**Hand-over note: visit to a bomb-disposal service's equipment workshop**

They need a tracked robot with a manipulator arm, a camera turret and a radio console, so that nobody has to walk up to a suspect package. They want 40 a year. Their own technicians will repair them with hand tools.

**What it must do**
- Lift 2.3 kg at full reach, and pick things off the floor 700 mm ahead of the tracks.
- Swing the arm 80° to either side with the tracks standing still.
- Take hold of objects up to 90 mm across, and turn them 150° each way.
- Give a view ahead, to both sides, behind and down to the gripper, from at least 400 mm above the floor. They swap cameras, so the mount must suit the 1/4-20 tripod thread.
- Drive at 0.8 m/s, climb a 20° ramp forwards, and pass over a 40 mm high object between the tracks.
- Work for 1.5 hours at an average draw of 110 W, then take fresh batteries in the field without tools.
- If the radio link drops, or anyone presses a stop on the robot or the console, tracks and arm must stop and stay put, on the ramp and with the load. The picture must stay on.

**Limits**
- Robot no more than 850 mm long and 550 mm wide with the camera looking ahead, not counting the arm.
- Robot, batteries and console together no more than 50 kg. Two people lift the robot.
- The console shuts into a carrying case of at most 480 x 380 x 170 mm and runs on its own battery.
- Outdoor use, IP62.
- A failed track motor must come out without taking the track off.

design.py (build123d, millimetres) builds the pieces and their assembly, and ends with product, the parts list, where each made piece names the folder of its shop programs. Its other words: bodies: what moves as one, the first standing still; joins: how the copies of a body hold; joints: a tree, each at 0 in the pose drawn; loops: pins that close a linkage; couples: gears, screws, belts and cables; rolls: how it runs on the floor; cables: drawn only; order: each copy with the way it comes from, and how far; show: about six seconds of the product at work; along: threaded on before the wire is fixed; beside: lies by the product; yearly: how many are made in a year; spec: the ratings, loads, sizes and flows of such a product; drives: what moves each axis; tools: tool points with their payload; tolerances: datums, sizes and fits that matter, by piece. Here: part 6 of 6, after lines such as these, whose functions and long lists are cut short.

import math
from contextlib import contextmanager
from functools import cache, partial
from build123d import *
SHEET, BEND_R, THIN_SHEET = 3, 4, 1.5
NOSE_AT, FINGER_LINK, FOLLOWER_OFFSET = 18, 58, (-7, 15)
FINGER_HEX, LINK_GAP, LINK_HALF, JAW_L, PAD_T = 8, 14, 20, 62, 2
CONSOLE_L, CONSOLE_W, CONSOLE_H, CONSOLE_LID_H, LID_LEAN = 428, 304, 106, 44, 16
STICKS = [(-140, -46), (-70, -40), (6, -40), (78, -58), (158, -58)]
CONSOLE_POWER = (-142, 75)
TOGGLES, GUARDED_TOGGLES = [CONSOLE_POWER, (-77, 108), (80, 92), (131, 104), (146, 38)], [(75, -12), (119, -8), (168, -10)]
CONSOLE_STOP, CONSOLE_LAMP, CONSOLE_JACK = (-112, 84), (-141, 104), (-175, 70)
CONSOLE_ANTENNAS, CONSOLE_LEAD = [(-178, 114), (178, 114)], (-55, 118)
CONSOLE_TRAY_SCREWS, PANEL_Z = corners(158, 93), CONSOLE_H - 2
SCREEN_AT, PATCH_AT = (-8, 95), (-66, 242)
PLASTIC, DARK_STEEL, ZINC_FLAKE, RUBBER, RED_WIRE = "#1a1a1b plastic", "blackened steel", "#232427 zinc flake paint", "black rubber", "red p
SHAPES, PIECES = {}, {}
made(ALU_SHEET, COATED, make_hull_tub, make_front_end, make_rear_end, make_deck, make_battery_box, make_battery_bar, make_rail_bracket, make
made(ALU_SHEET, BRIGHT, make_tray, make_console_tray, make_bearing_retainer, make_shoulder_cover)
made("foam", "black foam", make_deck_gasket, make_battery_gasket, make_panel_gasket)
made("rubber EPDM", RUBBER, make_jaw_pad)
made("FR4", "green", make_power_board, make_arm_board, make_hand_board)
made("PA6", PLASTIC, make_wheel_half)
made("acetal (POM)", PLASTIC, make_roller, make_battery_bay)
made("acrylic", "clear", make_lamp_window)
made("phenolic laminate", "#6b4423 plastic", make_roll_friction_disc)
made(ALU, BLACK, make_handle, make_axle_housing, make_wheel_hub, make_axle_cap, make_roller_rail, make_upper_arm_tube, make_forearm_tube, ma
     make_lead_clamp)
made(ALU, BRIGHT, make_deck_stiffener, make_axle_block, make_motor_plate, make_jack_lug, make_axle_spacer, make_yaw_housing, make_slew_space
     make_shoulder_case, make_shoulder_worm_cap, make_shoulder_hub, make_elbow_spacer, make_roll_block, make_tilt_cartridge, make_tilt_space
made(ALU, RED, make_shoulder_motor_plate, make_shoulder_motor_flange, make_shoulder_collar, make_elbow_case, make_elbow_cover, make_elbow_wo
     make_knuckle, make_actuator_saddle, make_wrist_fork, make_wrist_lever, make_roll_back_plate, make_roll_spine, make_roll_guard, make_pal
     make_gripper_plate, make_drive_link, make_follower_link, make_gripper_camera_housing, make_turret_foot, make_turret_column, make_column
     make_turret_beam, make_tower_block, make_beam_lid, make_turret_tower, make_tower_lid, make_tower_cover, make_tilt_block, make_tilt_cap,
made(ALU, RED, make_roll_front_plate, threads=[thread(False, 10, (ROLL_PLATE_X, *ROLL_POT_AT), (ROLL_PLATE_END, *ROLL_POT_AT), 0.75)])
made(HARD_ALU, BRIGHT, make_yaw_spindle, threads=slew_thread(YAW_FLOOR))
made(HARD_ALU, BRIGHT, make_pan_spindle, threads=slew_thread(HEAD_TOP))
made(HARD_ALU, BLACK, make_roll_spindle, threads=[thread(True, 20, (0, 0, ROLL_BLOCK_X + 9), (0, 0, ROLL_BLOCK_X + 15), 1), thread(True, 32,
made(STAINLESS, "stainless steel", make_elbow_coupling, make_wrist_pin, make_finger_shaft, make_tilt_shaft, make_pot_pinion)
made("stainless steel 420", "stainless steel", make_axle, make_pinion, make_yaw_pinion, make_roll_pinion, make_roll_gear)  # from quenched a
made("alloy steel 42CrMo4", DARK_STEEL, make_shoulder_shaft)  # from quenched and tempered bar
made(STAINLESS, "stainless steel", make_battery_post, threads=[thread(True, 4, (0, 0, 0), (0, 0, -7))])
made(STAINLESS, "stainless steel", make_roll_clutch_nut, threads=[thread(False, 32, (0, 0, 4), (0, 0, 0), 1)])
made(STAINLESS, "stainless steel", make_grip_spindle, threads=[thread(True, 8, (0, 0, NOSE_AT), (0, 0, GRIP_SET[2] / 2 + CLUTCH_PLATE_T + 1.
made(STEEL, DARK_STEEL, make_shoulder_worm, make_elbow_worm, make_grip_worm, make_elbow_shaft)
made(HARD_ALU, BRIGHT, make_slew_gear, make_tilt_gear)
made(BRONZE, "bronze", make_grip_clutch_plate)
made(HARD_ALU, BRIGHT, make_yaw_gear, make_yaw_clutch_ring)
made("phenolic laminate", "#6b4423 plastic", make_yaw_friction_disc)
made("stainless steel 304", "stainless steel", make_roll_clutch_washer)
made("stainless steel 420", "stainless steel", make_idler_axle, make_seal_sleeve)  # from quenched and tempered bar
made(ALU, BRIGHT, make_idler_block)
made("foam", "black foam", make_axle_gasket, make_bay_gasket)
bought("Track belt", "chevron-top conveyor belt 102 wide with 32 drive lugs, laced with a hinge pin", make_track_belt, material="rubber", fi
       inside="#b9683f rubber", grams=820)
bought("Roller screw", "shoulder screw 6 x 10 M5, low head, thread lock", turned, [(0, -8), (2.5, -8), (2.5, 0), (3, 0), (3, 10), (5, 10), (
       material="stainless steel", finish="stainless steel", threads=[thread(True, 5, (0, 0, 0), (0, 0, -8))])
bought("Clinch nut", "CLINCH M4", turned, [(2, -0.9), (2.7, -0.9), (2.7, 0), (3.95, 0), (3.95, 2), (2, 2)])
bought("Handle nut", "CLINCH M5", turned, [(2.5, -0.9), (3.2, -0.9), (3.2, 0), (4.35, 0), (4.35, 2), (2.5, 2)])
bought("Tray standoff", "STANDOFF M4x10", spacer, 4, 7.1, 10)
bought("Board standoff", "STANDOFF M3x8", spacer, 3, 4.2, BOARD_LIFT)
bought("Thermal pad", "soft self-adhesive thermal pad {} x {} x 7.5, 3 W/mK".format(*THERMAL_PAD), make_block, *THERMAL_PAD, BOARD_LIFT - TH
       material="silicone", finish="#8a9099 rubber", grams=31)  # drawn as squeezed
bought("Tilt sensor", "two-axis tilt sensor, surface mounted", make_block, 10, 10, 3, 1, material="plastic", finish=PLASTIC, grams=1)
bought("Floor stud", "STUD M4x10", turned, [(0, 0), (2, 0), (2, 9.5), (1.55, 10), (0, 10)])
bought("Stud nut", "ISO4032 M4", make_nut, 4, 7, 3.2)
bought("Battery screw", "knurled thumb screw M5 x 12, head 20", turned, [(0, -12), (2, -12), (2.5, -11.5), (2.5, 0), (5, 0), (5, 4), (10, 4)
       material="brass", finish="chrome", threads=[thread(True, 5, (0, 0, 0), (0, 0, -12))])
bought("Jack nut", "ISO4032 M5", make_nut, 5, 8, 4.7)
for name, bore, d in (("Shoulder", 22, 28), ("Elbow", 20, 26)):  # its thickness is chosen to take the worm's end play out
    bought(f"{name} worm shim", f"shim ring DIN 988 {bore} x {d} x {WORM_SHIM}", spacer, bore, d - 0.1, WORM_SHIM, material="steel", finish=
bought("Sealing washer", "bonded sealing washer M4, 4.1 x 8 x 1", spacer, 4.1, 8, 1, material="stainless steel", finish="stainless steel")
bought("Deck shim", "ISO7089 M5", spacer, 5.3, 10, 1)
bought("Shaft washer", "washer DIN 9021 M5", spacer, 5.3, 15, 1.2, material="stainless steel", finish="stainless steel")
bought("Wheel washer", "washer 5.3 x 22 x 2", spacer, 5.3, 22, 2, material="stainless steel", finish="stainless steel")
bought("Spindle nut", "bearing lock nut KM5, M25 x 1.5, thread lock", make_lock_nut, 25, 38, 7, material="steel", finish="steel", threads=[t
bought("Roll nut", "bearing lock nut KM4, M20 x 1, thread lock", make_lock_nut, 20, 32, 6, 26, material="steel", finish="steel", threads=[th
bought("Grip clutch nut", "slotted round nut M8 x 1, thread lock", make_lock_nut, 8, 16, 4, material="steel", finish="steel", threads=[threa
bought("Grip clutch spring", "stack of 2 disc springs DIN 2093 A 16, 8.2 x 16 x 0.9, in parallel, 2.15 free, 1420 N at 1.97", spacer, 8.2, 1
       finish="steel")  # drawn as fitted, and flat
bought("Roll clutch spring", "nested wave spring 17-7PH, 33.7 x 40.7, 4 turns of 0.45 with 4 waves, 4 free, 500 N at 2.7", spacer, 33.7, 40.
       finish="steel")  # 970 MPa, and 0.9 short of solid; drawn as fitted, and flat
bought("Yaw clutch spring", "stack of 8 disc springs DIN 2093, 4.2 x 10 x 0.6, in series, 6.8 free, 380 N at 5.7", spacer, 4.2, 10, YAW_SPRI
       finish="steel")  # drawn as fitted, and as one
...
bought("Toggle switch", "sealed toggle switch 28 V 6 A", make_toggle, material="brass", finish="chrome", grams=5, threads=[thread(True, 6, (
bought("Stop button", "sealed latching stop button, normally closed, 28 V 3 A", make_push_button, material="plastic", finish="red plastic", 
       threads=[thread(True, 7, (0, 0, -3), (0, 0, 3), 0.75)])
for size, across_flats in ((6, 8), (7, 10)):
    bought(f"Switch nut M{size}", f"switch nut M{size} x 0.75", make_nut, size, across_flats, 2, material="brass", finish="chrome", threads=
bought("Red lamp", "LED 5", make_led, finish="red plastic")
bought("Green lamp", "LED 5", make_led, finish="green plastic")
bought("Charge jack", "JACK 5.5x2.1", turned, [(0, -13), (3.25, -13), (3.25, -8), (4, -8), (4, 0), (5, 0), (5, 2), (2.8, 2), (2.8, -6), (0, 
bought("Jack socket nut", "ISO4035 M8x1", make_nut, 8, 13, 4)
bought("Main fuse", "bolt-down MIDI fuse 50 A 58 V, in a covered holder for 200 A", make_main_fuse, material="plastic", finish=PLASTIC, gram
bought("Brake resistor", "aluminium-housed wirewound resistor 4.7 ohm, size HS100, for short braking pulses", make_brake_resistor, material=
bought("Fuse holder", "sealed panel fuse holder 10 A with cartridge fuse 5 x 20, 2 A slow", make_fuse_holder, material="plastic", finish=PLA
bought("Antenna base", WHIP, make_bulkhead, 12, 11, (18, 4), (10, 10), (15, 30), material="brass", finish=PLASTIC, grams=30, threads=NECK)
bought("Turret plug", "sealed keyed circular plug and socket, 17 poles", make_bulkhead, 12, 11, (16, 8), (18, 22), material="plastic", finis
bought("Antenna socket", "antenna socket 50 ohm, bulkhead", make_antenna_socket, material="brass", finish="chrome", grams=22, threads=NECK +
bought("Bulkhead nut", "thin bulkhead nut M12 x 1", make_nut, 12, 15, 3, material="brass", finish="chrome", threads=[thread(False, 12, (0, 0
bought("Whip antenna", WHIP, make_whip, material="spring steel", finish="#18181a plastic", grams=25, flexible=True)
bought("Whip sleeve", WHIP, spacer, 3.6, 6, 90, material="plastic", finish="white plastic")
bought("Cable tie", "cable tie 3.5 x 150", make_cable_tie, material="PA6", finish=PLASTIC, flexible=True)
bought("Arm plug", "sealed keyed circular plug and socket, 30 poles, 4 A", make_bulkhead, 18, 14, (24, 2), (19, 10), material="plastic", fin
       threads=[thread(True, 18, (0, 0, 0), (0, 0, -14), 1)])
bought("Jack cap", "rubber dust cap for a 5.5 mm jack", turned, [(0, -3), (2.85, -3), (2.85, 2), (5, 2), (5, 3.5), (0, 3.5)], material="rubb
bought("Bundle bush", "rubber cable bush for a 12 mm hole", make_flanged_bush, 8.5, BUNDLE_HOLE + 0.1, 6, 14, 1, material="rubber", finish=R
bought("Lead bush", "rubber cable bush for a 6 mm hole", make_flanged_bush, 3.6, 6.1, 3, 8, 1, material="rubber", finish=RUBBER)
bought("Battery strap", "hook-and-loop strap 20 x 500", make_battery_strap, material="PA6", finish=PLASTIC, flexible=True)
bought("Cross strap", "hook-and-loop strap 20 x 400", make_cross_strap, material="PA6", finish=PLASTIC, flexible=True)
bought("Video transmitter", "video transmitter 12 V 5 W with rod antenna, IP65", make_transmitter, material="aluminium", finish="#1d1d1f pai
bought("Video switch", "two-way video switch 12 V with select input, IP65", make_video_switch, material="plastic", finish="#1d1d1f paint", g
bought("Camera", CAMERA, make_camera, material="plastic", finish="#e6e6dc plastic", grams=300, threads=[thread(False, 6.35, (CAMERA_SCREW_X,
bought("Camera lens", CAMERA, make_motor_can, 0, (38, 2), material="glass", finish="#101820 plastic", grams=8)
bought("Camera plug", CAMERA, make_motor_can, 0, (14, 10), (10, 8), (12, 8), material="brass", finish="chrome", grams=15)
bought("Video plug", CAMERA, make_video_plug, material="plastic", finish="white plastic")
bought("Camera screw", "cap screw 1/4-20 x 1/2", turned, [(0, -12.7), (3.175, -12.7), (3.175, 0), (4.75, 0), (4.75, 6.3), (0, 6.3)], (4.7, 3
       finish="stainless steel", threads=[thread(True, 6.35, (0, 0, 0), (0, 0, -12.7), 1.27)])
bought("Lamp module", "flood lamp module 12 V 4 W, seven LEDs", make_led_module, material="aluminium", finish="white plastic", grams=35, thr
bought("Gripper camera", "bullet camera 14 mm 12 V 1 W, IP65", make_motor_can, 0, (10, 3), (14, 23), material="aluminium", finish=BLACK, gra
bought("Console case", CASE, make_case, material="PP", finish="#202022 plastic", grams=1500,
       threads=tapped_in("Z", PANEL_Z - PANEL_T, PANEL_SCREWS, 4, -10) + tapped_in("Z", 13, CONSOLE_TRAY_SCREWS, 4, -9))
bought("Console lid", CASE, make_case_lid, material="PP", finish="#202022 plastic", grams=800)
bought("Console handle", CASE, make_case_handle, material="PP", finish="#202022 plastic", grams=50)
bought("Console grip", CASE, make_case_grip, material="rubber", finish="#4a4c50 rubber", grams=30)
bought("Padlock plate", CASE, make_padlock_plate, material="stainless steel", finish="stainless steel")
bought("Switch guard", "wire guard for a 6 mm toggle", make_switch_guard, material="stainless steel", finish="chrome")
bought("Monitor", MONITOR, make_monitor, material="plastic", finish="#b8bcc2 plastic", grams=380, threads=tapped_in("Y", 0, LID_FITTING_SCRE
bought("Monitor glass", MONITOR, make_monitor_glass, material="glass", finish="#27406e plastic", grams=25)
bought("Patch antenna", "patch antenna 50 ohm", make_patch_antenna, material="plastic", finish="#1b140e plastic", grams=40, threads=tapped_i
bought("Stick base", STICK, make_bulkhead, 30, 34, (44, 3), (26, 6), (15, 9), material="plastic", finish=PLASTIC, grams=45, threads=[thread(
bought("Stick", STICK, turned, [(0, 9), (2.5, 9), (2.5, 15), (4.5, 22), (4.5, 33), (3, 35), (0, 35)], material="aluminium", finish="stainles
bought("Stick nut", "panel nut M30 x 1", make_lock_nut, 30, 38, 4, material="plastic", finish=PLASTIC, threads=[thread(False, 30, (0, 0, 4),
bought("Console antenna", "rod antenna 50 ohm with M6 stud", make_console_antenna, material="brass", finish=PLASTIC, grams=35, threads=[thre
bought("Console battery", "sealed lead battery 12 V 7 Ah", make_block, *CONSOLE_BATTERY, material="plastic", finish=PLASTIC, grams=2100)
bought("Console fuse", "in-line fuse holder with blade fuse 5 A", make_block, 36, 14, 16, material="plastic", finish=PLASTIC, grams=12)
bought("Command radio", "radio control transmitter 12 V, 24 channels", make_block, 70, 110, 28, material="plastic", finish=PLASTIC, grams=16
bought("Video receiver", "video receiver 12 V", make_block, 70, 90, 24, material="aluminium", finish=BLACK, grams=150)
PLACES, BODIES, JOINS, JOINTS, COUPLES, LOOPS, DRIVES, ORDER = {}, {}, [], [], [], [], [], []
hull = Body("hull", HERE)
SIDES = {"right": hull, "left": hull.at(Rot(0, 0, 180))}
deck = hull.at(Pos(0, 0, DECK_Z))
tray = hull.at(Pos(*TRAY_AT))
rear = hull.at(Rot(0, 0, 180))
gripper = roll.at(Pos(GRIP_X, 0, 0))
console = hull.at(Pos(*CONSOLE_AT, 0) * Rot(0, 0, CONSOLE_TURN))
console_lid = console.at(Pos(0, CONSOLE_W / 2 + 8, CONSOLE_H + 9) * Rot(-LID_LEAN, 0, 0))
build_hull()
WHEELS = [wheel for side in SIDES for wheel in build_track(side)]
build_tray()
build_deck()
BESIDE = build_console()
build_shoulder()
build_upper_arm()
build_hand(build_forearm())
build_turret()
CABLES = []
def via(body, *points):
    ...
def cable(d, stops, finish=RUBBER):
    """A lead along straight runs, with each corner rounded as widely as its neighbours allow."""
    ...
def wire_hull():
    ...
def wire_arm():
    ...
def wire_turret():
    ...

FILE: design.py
def wire_console():
    fittings = [(at, 34) for at in STICKS] + [(at, 17.1) for at in TOGGLES + GUARDED_TOGGLES if at != CONSOLE_POWER] + [(CONSOLE_STOP, 18.1), (CONSOLE_LAMP, 7), (CONSOLE_ANTENNAS[0], 11)]
    top = 13 + THIN_SHEET
    for k, ((x, y), depth) in enumerate(fittings):
        end = (-150 + 4 * k, 8)
        round_battery = [(max(x, 95), -14, 58)] if x > 0 < y else []
        last = [(end[0] + 16, -14, 58)] if x > -50 else []
        cable(2, via(console, (x, y, PANEL_Z - depth), (x, y, 58), *round_battery, *last, (*end, 58), (*end, top + 28)))
    cable(4, via(console, (8, 1, 48), (8, -22, 48), (8, -22, top + 16)), RED_WIRE)
    (x, y), lugs, jack = CONSOLE_POWER, PANEL_Z - 17.1, (*CONSOLE_JACK, PANEL_Z - 13)
    cable(3, via(console, (-18, -20, top + 8), (-56, -20, top + 8), (-90, -20, 68), (x + 4, y, 68), (x + 4, y, lugs)), RED_WIRE)
    cable(3, via(console, (x - 4, y, lugs), (x - 4, y, top + 28)), RED_WIRE)
    cable(3, via(console, (-18, -24, top + 8), (-56, -24, top + 8), (-94, -24, 68), (CONSOLE_JACK[0], 30, 68), (*CONSOLE_JACK, 68), jack), RED_WIRE)  # it charges with the switch off
    cable(3, via(console, (-75.5, 64, 66), (*CONSOLE_JACK, 62), jack))
    cable(4, via(console, (-75.5, 60, 66), (-104, 60, 66), (-104, 60, top + 28)))
    cable(4, via(console, (-83, -8, top + 8), (83, -8, top + 8)))
    cable(2.8, via(console, (*CONSOLE_ANTENNAS[1], PANEL_Z - 11), (*CONSOLE_ANTENNAS[1], 62), (140, 0, 62), (140, 0, top + 24)))
    wall, (x, y) = CONSOLE_LID_H - 8, CONSOLE_LEAD
    below = lambda dx: via(console, (x + dx, y, PANEL_Z + 26), (x + dx, y, 66), (112 + dx, y, 66), (112 + dx, -10, 66), (112 + dx, -10, top + 24))
    cable(3.5, via(console_lid, (SCREEN_AT[0] - 40, 28, SCREEN_AT[1] - 56), (SCREEN_AT[0] - 40, 14, 22)) + below(2))
    cable(3, via(console_lid, (PATCH_AT[0] - 39, wall, 232), (-144, wall, 208), (-148, wall, 160), (-110, wall, 138), (-108, wall - 6, 50), (-84, -4, 24)) + below(-2))

# Rails: 25.6 V from two LiFePO4 packs in parallel (2 x 30 A, charged and changed as a pair), 50 A MIDI fuse on the hull's floor -> power board.
#   The 2 A panel fuse and the main switch feed the 12 V 2 A and 5 V converters, 0.9 A in all.
# Stop: the hull's stop button and the power board's controller (console stop button, loss of signal) lie in series with the coils of two 35 A relays.
#   One feeds the track driver (limited to 17 A a side), the other the arm board (15 A fuse), the hand board (3 A fuse) and the track brakes (1.5 A fuse).
#   So all six brakes close on a stop, whatever the track motors generate. The driver's enable input lies across the coils.
# Tracks: two pulse leads run from the receiver to the driver. Braking current returns to the packs through a diode across each relay;
#   over 30.4 V, with full or missing packs, the power board switches the 4.7 ohm brake resistor in, which takes up to 195 W.
# Arm board: shoulder 3.9 A and elbow 3.1 A with their brakes, wrist actuator 1.6 A, base yaw 2.6 A; inputs: shoulder, elbow and wrist potentiometers, yaw encoder, tilt sensor.
# Hand board: camera pan 0.29 A, camera tilt 0.32 A, wrist roll 0.75 A and gripper 0.75 A with their brakes; inputs: pan and tilt encoders, roll potentiometer.
#   Yaw, pan and tilt find their zero on their stops, slowly; the yaw does so at half its current, under its clutch's setting, and again after a slip.
# 5 V, ahead of the relays: receiver, and through its leads the controllers and sensors of arm and hand board, so that a stop loses no count.
# 12 V, 1.2 A: cameras, lamp, video switch and transmitter.
# Video: gripper camera -> arm plug -> power board -> turret plug -> video switch, which also takes the turret camera -> transmitter.
#   The power board's controller works the video switch, the zoom and the lamp.
# Console: 12 V 7 Ah battery, 5 A fuse -> power switch -> command radio (ten stick axes, seven switches and the stop button) -> video receiver -> monitor.
# Plugs: leads whose pins differ have plugs of different series, pin count or gender, so that none fits where it would do harm.
#   In the turret plug the pan and tilt encoders share one pole for 5 V and one for ground.
#   In the arm plug the potentiometers of shoulder, elbow and wrist do the same.
# A lead with several cores is drawn as one cable, and its plug is left off
for wire in (wire_hull, wire_arm, wire_turret, wire_console):
    wire()


def copies(piece):
    shape = SHAPES[piece]()
    return [place * shape for place in PLACES[piece]]


if __name__ == "__main__":
    assembly = Compound(children=[
        *copies("Hull tub"),  # Hull tub
        *copies("Front end"),  # Front end
        *copies("Rear end"),  # Rear end
        *copies("Clinch nut"),  # Clinch nut
        *copies("Handle nut"),  # Handle nut
        *copies("Handle"),  # Handle
        *copies("Cap screw M5x18 with thread lock"),  # Cap screw M5x18 with thread lock
        *copies("Tray standoff"),  # Tray standoff
        *copies("Floor stud"),  # Floor stud
        *copies("Fuse holder"),  # Fuse holder
        *copies("Bulkhead nut"),  # Bulkhead nut
        *copies("Red lamp"),  # Red lamp
        *copies("Green lamp"),  # Green lamp
        *copies("Toggle switch"),  # Toggle switch
        *copies("Switch nut M6"),  # Switch nut M6
        *copies("Stop button"),  # Stop button
        *copies("Switch nut M7"),  # Switch nut M7
        *copies("Charge jack"),  # Charge jack
        *copies("Jack socket nut"),  # Jack socket nut
        *copies("Jack cap"),  # Jack cap
        *copies("Axle housing"),  # Axle housing
        *copies("Axle seal"),  # Axle seal
        *copies("Bearing 6001 outer ring"),  # Bearing 6001 outer ring
        *copies("Bearing 6001 inner ring"),  # Bearing 6001 inner ring
        *copies("Axle spacer"),  # Axle spacer
        *copies("Axle"),  # Axle
        *copies("Seal sleeve"),  # Seal sleeve
        *copies("Key 4x25"),  # Key 4x25
        *copies("Axle gasket"),  # Axle gasket
        *copies("Track gearmotor"),  # Track gearmotor
        *copies("Track motor shaft"),  # Track motor shaft
        *copies("Key 4x16"),  # Key 4x16
        *copies("Motor plate"),  # Motor plate
        *copies("Countersunk screw M4x12"),  # Countersunk screw M4x12
        *copies("Axle block"),  # Axle block
        *copies("Cap screw M4x14"),  # Cap screw M4x14
        *copies("Sealing washer"),  # Sealing washer
        *copies("Hexagon screw M4x20"),  # Hexagon screw M4x20
        *copies("Wheel hub"),  # Wheel hub
        *copies("Wheel half"),  # Wheel half
        *copies("Cap screw M5x55 with thread lock"),  # Cap screw M5x55 with thread lock
        *copies("Rim screw 3.5x38"),  # Rim screw 3.5x38
        *copies("Axle cap"),  # Axle cap
        *copies("Button screw M5x40 with thread lock"),  # Button screw M5x40 with thread lock
        *copies("Idler axle"),  # Idler axle
        *copies("Idler block"),  # Idler block
        *copies("Jack lug"),  # Jack lug
        *copies("Jack nut"),  # Jack nut
        *copies("Hexagon screw M5x50"),  # Hexagon screw M5x50
        *copies("Cap screw M4x22"),  # Cap screw M4x22
        *copies("Roller rail"),  # Roller rail
        *copies("Rail bracket"),  # Rail bracket
        *copies("Button screw M4x10 with thread lock"),  # Button screw M4x10 with thread lock
        *copies("Roller"),  # Roller
        *copies("Roller screw"),  # Roller screw
        *copies("Battery bay"),  # Battery bay
        *copies("Battery gasket"),  # Battery gasket
        *copies("Bay gasket"),  # Bay gasket
        *copies("Battery socket"),  # Battery socket
        *copies("Socket nut"),  # Socket nut
        *copies("Battery post"),  # Battery post
        *copies("Track belt"),  # Track belt
        *copies("Main fuse"),  # Main fuse
        *copies("Brake resistor"),  # Brake resistor
        *copies("Stud nut"),  # Stud nut
        *copies("Tray"),  # Tray
        *copies("Board standoff"),  # Board standoff
        *copies("Thermal pad"),  # Thermal pad
        *copies("Power board"),  # Power board
        *copies("Button screw M3x8"),  # Button screw M3x8
        *copies("Track driver"),  # Track driver
        *copies("Button screw M3x10"),  # Button screw M3x10
        *copies("Arm board"),  # Arm board
        *copies("Hand board"),  # Hand board
        *copies("Tilt sensor"),  # Tilt sensor
        *copies("Receiver"),  # Receiver
        *copies("Button screw M4x8"),  # Button screw M4x8
        *copies("Yaw gearmotor"),  # Yaw gearmotor
        *copies("Yaw motor shaft"),  # Yaw motor shaft
        *copies("Yaw pinion"),  # Yaw pinion
        *copies("Hardened pin 3x14"),  # Hardened pin 3x14
        *copies("Yaw spindle"),  # Yaw spindle
        *copies("Hardened pin 4x14"),  # Hardened pin 4x14
        *copies("Yaw friction disc"),  # Yaw friction disc
        *copies("Yaw gear"),  # Yaw gear
        *copies("Yaw clutch ring"),  # Yaw clutch ring
        *copies("Yaw clutch spring"),  # Yaw clutch spring
        *copies("Cap screw M4x25 with thread lock"),  # Cap screw M4x25 with thread lock
        *copies("Yaw housing"),  # Yaw housing
        *copies("Yaw pinion bush"),  # Yaw pinion bush
        *copies("Cap screw M4x40"),  # Cap screw M4x40
        *copies("Bearing 6005 outer ring"),  # Bearing 6005 outer ring
        *copies("Bearing 6005 inner ring"),  # Bearing 6005 inner ring
        *copies("Slew spacer"),  # Slew spacer
        *copies("Bearing retainer"),  # Bearing retainer
        *copies("Cap screw M4x6 with thread lock"),  # Cap screw M4x6 with thread lock
        *copies("Spindle nut"),  # Spindle nut
        *copies("Deck"),  # Deck
        *copies("Deck stiffener"),  # Deck stiffener
        *copies("Countersunk screw M6x20"),  # Countersunk screw M6x20
        *copies("Slew seal"),  # Slew seal
        *copies("Arm plug"),  # Arm plug
        *copies("Turret plug"),  # Turret plug
        *copies("Antenna base"),  # Antenna base
        *copies("Deck gasket"),  # Deck gasket
        *copies("Deck shim"),  # Deck shim
        *copies("Button screw M4x12"),  # Button screw M4x12
        *copies("Battery box"),  # Battery box
        *copies("Battery bar"),  # Battery bar
        *copies("Battery pack"),  # Battery pack
        *copies("Battery screw"),  # Battery screw
        *copies("Padlock plate"),  # Padlock plate
        *copies("Console case"),  # Console case
        *copies("Console handle"),  # Console handle
        *copies("Console grip"),  # Console grip
        *copies("Console lid"),  # Console lid
        *copies("Console tray"),  # Console tray
        *copies("Console battery"),  # Console battery
        *copies("Battery strap"),  # Battery strap
        *copies("Cross strap"),  # Cross strap
        *copies("Console fuse"),  # Console fuse
        *copies("Command radio"),  # Command radio
        *copies("Video receiver"),  # Video receiver
        *copies("Monitor"),  # Monitor
        *copies("Monitor glass"),  # Monitor glass
        *copies("Patch antenna"),  # Patch antenna
        *copies("Console panel"),  # Console panel
        *copies("Grommet 12x2"),  # Grommet 12x2
        *copies("Stick base"),  # Stick base
        *copies("Stick"),  # Stick
        *copies("Stick nut"),  # Stick nut
        *copies("Switch guard"),  # Switch guard
        *copies("Antenna socket"),  # Antenna socket
        *copies("Console antenna"),  # Console antenna
        *copies("Panel gasket"),  # Panel gasket
        *copies("Turntable"),  # Turntable
        *copies("Pin 4x16"),  # Pin 4x16
        *copies("Shoulder case"),  # Shoulder case
        *copies("Cap screw M5x20"),  # Cap screw M5x20
        *copies("Shoulder bush"),  # Shoulder bush
        *copies("Cap screw M6x16 with thread lock"),  # Cap screw M6x16 with thread lock
        *copies("Lead clamp"),  # Lead clamp
        *copies("Button screw M3x12"),  # Button screw M3x12
        *copies("Shoulder shaft"),  # Shoulder shaft
        *copies("Key 5x40"),  # Key 5x40
        *copies("Shoulder hub"),  # Shoulder hub
        *copies("Set screw M5x10 with thread lock"),  # Set screw M5x10 with thread lock
        *copies("Shoulder upright"),  # Shoulder upright
        *copies("Bearing 6903 outer ring"),  # Bearing 6903 outer ring
        *copies("Bearing 6903 inner ring"),  # Bearing 6903 inner ring
        *copies("Button screw M6x20"),  # Button screw M6x20
        *copies("Pot mount"),  # Pot mount
        *copies("Pot"),  # Pot
        *copies("Pot shaft"),  # Pot shaft
        *copies("Pot nut"),  # Pot nut
        *copies("Cap screw M3x10"),  # Cap screw M3x10
        *copies("Set screw M3x6 with thread lock"),  # Set screw M3x6 with thread lock
        *copies("Shoulder thrust washer"),  # Shoulder thrust washer
        *copies("Shoulder wheel"),  # Shoulder wheel
        *copies("Wheel washer"),  # Wheel washer
        *copies("Button screw M5x14 with thread lock"),  # Button screw M5x14 with thread lock
        *copies("Shoulder worm"),  # Shoulder worm
        *copies("Bearing 7001 outer ring"),  # Bearing 7001 outer ring
        *copies("Bearing 7001 inner ring"),  # Bearing 7001 inner ring
        *copies("Shoulder worm shim"),  # Shoulder worm shim
        *copies("Shoulder worm cap"),  # Shoulder worm cap
        *copies("Shoulder cover"),  # Shoulder cover
        *copies("Shoulder motor flange"),  # Shoulder motor flange
        *copies("Shoulder gearmotor"),  # Shoulder gearmotor
        *copies("Shoulder motor shaft"),  # Shoulder motor shaft
        *copies("Shoulder motor can"),  # Shoulder motor can
        *copies("Shoulder motor end"),  # Shoulder motor end
        *copies("Cap screw M5x16"),  # Cap screw M5x16
        *copies("Shoulder motor plate"),  # Shoulder motor plate
        *copies("Cap screw M4x12"),  # Cap screw M4x12
        *copies("Shoulder worm seal"),  # Shoulder worm seal
        *copies("Sprocket"),  # Sprocket
        *copies("Set screw M6x8 with thread lock"),  # Set screw M6x8 with thread lock
        *copies("Shoulder chain"),  # Shoulder chain
        *copies("Shoulder collar"),  # Shoulder collar
        *copies("Upper arm tube"),  # Upper arm tube
        *copies("Elbow motor clamp"),  # Elbow motor clamp
        *copies("Elbow shaft"),  # Elbow shaft
        *copies("Elbow wheel"),  # Elbow wheel
        *copies("Elbow spacer"),  # Elbow spacer
        *copies("Elbow cover"),  # Elbow cover
        *copies("Bearing 6902 outer ring"),  # Bearing 6902 outer ring
        *copies("Bearing 6902 inner ring"),  # Bearing 6902 inner ring
        *copies("Elbow case"),  # Elbow case
        *copies("Bearing 7000 outer ring"),  # Bearing 7000 outer ring
        *copies("Bearing 7000 inner ring"),  # Bearing 7000 inner ring
        *copies("Cap screw M3x12"),  # Cap screw M3x12
        *copies("Cap screw M4x35"),  # Cap screw M4x35
        *copies("Elbow worm"),  # Elbow worm
        *copies("Elbow worm shim"),  # Elbow worm shim
        *copies("Elbow worm cap"),  # Elbow worm cap
        *copies("Elbow worm seal"),  # Elbow worm seal
        *copies("Elbow coupling"),  # Elbow coupling
        *copies("Set screw M5x8 with thread lock"),  # Set screw M5x8 with thread lock
        *copies("Elbow gearmotor"),  # Elbow gearmotor
        *copies("Elbow motor shaft"),  # Elbow motor shaft
        *copies("Elbow motor can"),  # Elbow motor can
        *copies("Elbow motor end"),  # Elbow motor end
        *copies("Cap screw M4x18"),  # Cap screw M4x18
        *copies("Cable tie"),  # Cable tie
        *copies("Knuckle"),  # Knuckle
        *copies("Pin 5x12"),  # Pin 5x12
        *copies("Right crank"),  # Right crank
        *copies("Shaft washer"),  # Shaft washer
        *copies("Button screw M5x12 with thread lock"),  # Button screw M5x12 with thread lock
        *copies("Cap screw M4x16"),  # Cap screw M4x16
        *copies("Left crank"),  # Left crank
        *copies("Pot spacer"),  # Pot spacer
        *copies("Cap screw M3x25"),  # Cap screw M3x25
        *copies("Set screw M3x3 with thread lock"),  # Set screw M3x3 with thread lock
        *copies("Forearm tube"),  # Forearm tube
        *copies("Actuator saddle"),  # Actuator saddle
        *copies("Wrist fork"),  # Wrist fork
        *copies("Wrist bush"),  # Wrist bush
        *copies("Roll spindle"),  # Roll spindle
        *copies("Roll friction disc"),  # Roll friction disc
        *copies("Roll gear"),  # Roll gear
        *copies("Roll clutch washer"),  # Roll clutch washer
        *copies("Roll clutch spring"),  # Roll clutch spring
        *copies("Roll clutch nut"),  # Roll clutch nut
        *copies("Set screw M2.5x5 with thread lock"),  # Set screw M2.5x5 with thread lock
        *copies("Roll front plate"),  # Roll front plate
        *copies("Bearing 6806 outer ring"),  # Bearing 6806 outer ring
        *copies("Bearing 6806 inner ring"),  # Bearing 6806 inner ring
        *copies("Roll gearmotor"),  # Roll gearmotor
        *copies("Roll motor shaft"),  # Roll motor shaft
        *copies("Countersunk screw M3x12"),  # Countersunk screw M3x12
        *copies("Roll pinion"),  # Roll pinion
        *copies("Roll pot"),  # Roll pot
        *copies("Roll pot shaft"),  # Roll pot shaft
        *copies("Pot pinion"),  # Pot pinion
        *copies("Set screw M4x4 with thread lock"),  # Set screw M4x4 with thread lock
        *copies("Roll motor tube"),  # Roll motor tube
        *copies("Roll spine"),  # Roll spine
        *copies("Pin 4x10"),  # Pin 4x10
        *copies("Roll block"),  # Roll block
        *copies("Lead bush"),  # Lead bush
        *copies("Bearing 6804 outer ring"),  # Bearing 6804 outer ring
        *copies("Bearing 6804 inner ring"),  # Bearing 6804 inner ring
        *copies("Roll guard"),  # Roll guard
        *copies("Roll nut"),  # Roll nut
        *copies("Wrist lever"),  # Wrist lever
        *copies("Wrist pin"),  # Wrist pin
        *copies("Set screw M3x10 with thread lock"),  # Set screw M3x10 with thread lock
        *copies("Actuator"),  # Actuator
        *copies("Actuator rod"),  # Actuator rod
        *copies("Actuator motor"),  # Actuator motor
        *copies("Actuator tube"),  # Actuator tube
        *copies("Pin 6x42"),  # Pin 6x42
        *copies("Pin 6x22"),  # Pin 6x22
        *copies("Roll back plate"),  # Roll back plate
        *copies("Countersunk screw M4x16"),  # Countersunk screw M4x16
        *copies("Grommet 9x6"),  # Grommet 9x6
        *copies("Palm"),  # Palm
        *copies("Grip gearmotor"),  # Grip gearmotor
        *copies("Grip motor shaft"),  # Grip motor shaft
        *copies("Countersunk screw M2x6"),  # Countersunk screw M2x6
        *copies("Bearing 6802 outer ring"),  # Bearing 6802 outer ring
        *copies("Bearing 6802 inner ring"),  # Bearing 6802 inner ring
        *copies("Grip spindle"),  # Grip spindle
        *copies("Grip thrust bearing"),  # Grip thrust bearing
        *copies("Grip worm"),  # Grip worm
        *copies("Grip clutch plate"),  # Grip clutch plate
        *copies("Grip clutch spring"),  # Grip clutch spring
        *copies("Grip clutch nut"),  # Grip clutch nut
        *copies("Nose block"),  # Nose block
        *copies("Bearing 725 outer ring"),  # Bearing 725 outer ring
        *copies("Bearing 725 inner ring"),  # Bearing 725 inner ring
        *copies("Drive link"),  # Drive link
        *copies("Finger wheel"),  # Finger wheel
        *copies("Finger shaft"),  # Finger shaft
        *copies("Jaw"),  # Jaw
        *copies("Pin 5x40"),  # Pin 5x40
        *copies("Follower link"),  # Follower link
        *copies("Jaw pad"),  # Jaw pad
        *copies("Gripper plate"),  # Gripper plate
        *copies("Finger bush"),  # Finger bush
        *copies("Pin 5x50"),  # Pin 5x50
        *copies("Gripper camera housing"),  # Gripper camera housing
        *copies("Button screw M3x25"),  # Button screw M3x25
        *copies("Gripper camera"),  # Gripper camera
        *copies("Turret foot"),  # Turret foot
        *copies("Turret column"),  # Turret column
        *copies("Grommet 12x4"),  # Grommet 12x4
        *copies("Antenna stay"),  # Antenna stay
        *copies("Beam lid"),  # Beam lid
        *copies("Pan spindle"),  # Pan spindle
        *copies("Bundle bush"),  # Bundle bush
        *copies("Column head"),  # Column head
        *copies("Turret beam"),  # Turret beam
        *copies("Slew gear"),  # Slew gear
        *copies("Button screw M6x25 with thread lock"),  # Button screw M6x25 with thread lock
        *copies("Pan gearmotor"),  # Pan gearmotor
        *copies("Pan motor shaft"),  # Pan motor shaft
        *copies("Pan motor can"),  # Pan motor can
        *copies("Countersunk screw M3x8"),  # Countersunk screw M3x8
        *copies("Pinion"),  # Pinion
        *copies("Blanking plug"),  # Blanking plug
        *copies("Grommet 9x4"),  # Grommet 9x4
        *copies("Tower block"),  # Tower block
        *copies("Button screw M2.5x10"),  # Button screw M2.5x10
        *copies("Cap screw M4x10 with thread lock"),  # Cap screw M4x10 with thread lock
        *copies("Turret tower"),  # Turret tower
        *copies("Grommet 9x5.5"),  # Grommet 9x5.5
        *copies("Tilt gearmotor"),  # Tilt gearmotor
        *copies("Tilt motor shaft"),  # Tilt motor shaft
        *copies("Tower lid"),  # Tower lid
        *copies("Button screw M2.5x12"),  # Button screw M2.5x12
        *copies("Tilt cartridge"),  # Tilt cartridge
        *copies("Bearing 6801 outer ring"),  # Bearing 6801 outer ring
        *copies("Bearing 6801 inner ring"),  # Bearing 6801 inner ring
        *copies("Tilt spacer"),  # Tilt spacer
        *copies("Tower cover"),  # Tower cover
        *copies("Countersunk screw M3x10"),  # Countersunk screw M3x10
        *copies("Tilt motor bush"),  # Tilt motor bush
        *copies("Tilt shaft"),  # Tilt shaft
        *copies("Cap screw M3x6"),  # Cap screw M3x6
        *copies("Tilt gear"),  # Tilt gear
        *copies("Hardened pin 3x12"),  # Hardened pin 3x12
        *copies("Set screw M4x5 with thread lock"),  # Set screw M4x5 with thread lock
        *copies("Button screw M2.5x8"),  # Button screw M2.5x8
        *copies("Lamp housing"),  # Lamp housing
        *copies("Lamp module"),  # Lamp module
        *copies("Lamp window"),  # Lamp window
        *copies("Tilt block"),  # Tilt block
        *copies("Tilt cap"),  # Tilt cap
        *copies("Camera"),  # Camera
        *copies("Camera lens"),  # Camera lens
        *copies("Camera plug"),  # Camera plug
        *copies("Video plug"),  # Video plug
        *copies("Camera screw"),  # Camera screw
        *copies("Video switch"),  # Video switch
        *copies("Video transmitter"),  # Video transmitter
        *copies("Cap screw M3x45"),  # Cap screw M3x45
        *copies("Whip antenna"),  # Whip antenna
        *copies("Whip sleeve"),  # Whip sleeve
        *copies("Lead tie 11"),  # Lead tie 11
        *copies("Lead tie 3.5"),  # Lead tie 3.5
    ])

product = {
    "name": "Tracked bomb-disposal robot with manipulator arm, camera turret and radio console",
    "yearly": 40,
    "pieces": PIECES,
    "bodies": BODIES,
    "joins": JOINS,
    "joints": JOINTS,
    "loops": LOOPS,
    "couples": COUPLES,
    "drives": DRIVES,
    "tools": [{"on": "Jaw-1", "at": gripper.point((FINGER_LINK + JAW_L - 20, 0, 0)), "payload_kg": 2.3}],
    "rolls": {"along": [1, 0, 0], "wheels": WHEELS},
    "beside": BESIDE,
    "cables": CABLES,
    "order": ORDER,
    "tolerances": {"together": [["Roll spine", "Roll block"], ["Roll spine", "Roll front plate"]]},  # reamed for the dowels with a mandrel through both bearing seats
    "show": [
        {"move": {"shoulder": -12, "elbow": -30, "wrist pitch": -25}, "seconds": 0.8},
        {"move": {"roll": -250, "base yaw": 75, "gripper": 50, "camera pan": 25, "camera tilt": -15}, "seconds": 1.3},
        {"move": {"shoulder": 36, "elbow": -34, "wrist pitch": -8, "wrist roll": 90, "camera tilt": 15}, "seconds": 1.3},
        {"move": {"gripper": 12}, "seconds": 0.6},
        {"move": {"shoulder": -5, "elbow": -55, "wrist pitch": -45, "wrist roll": 0, "camera tilt": -40}, "seconds": 1.3},
        {"move": {"roll": -400, "base yaw": 47, "camera pan": 0}, "seconds": 1}],
    # grams: platform 18 kg, two packs 1.4, arm, turret and cables 10 (estimated), console 7 (estimated)
    "spec": {"grams": 36400, "volts": 25.6, "watts": 110, "run_hours": 1.5, "ip": 62, "use": "outdoor"},
}
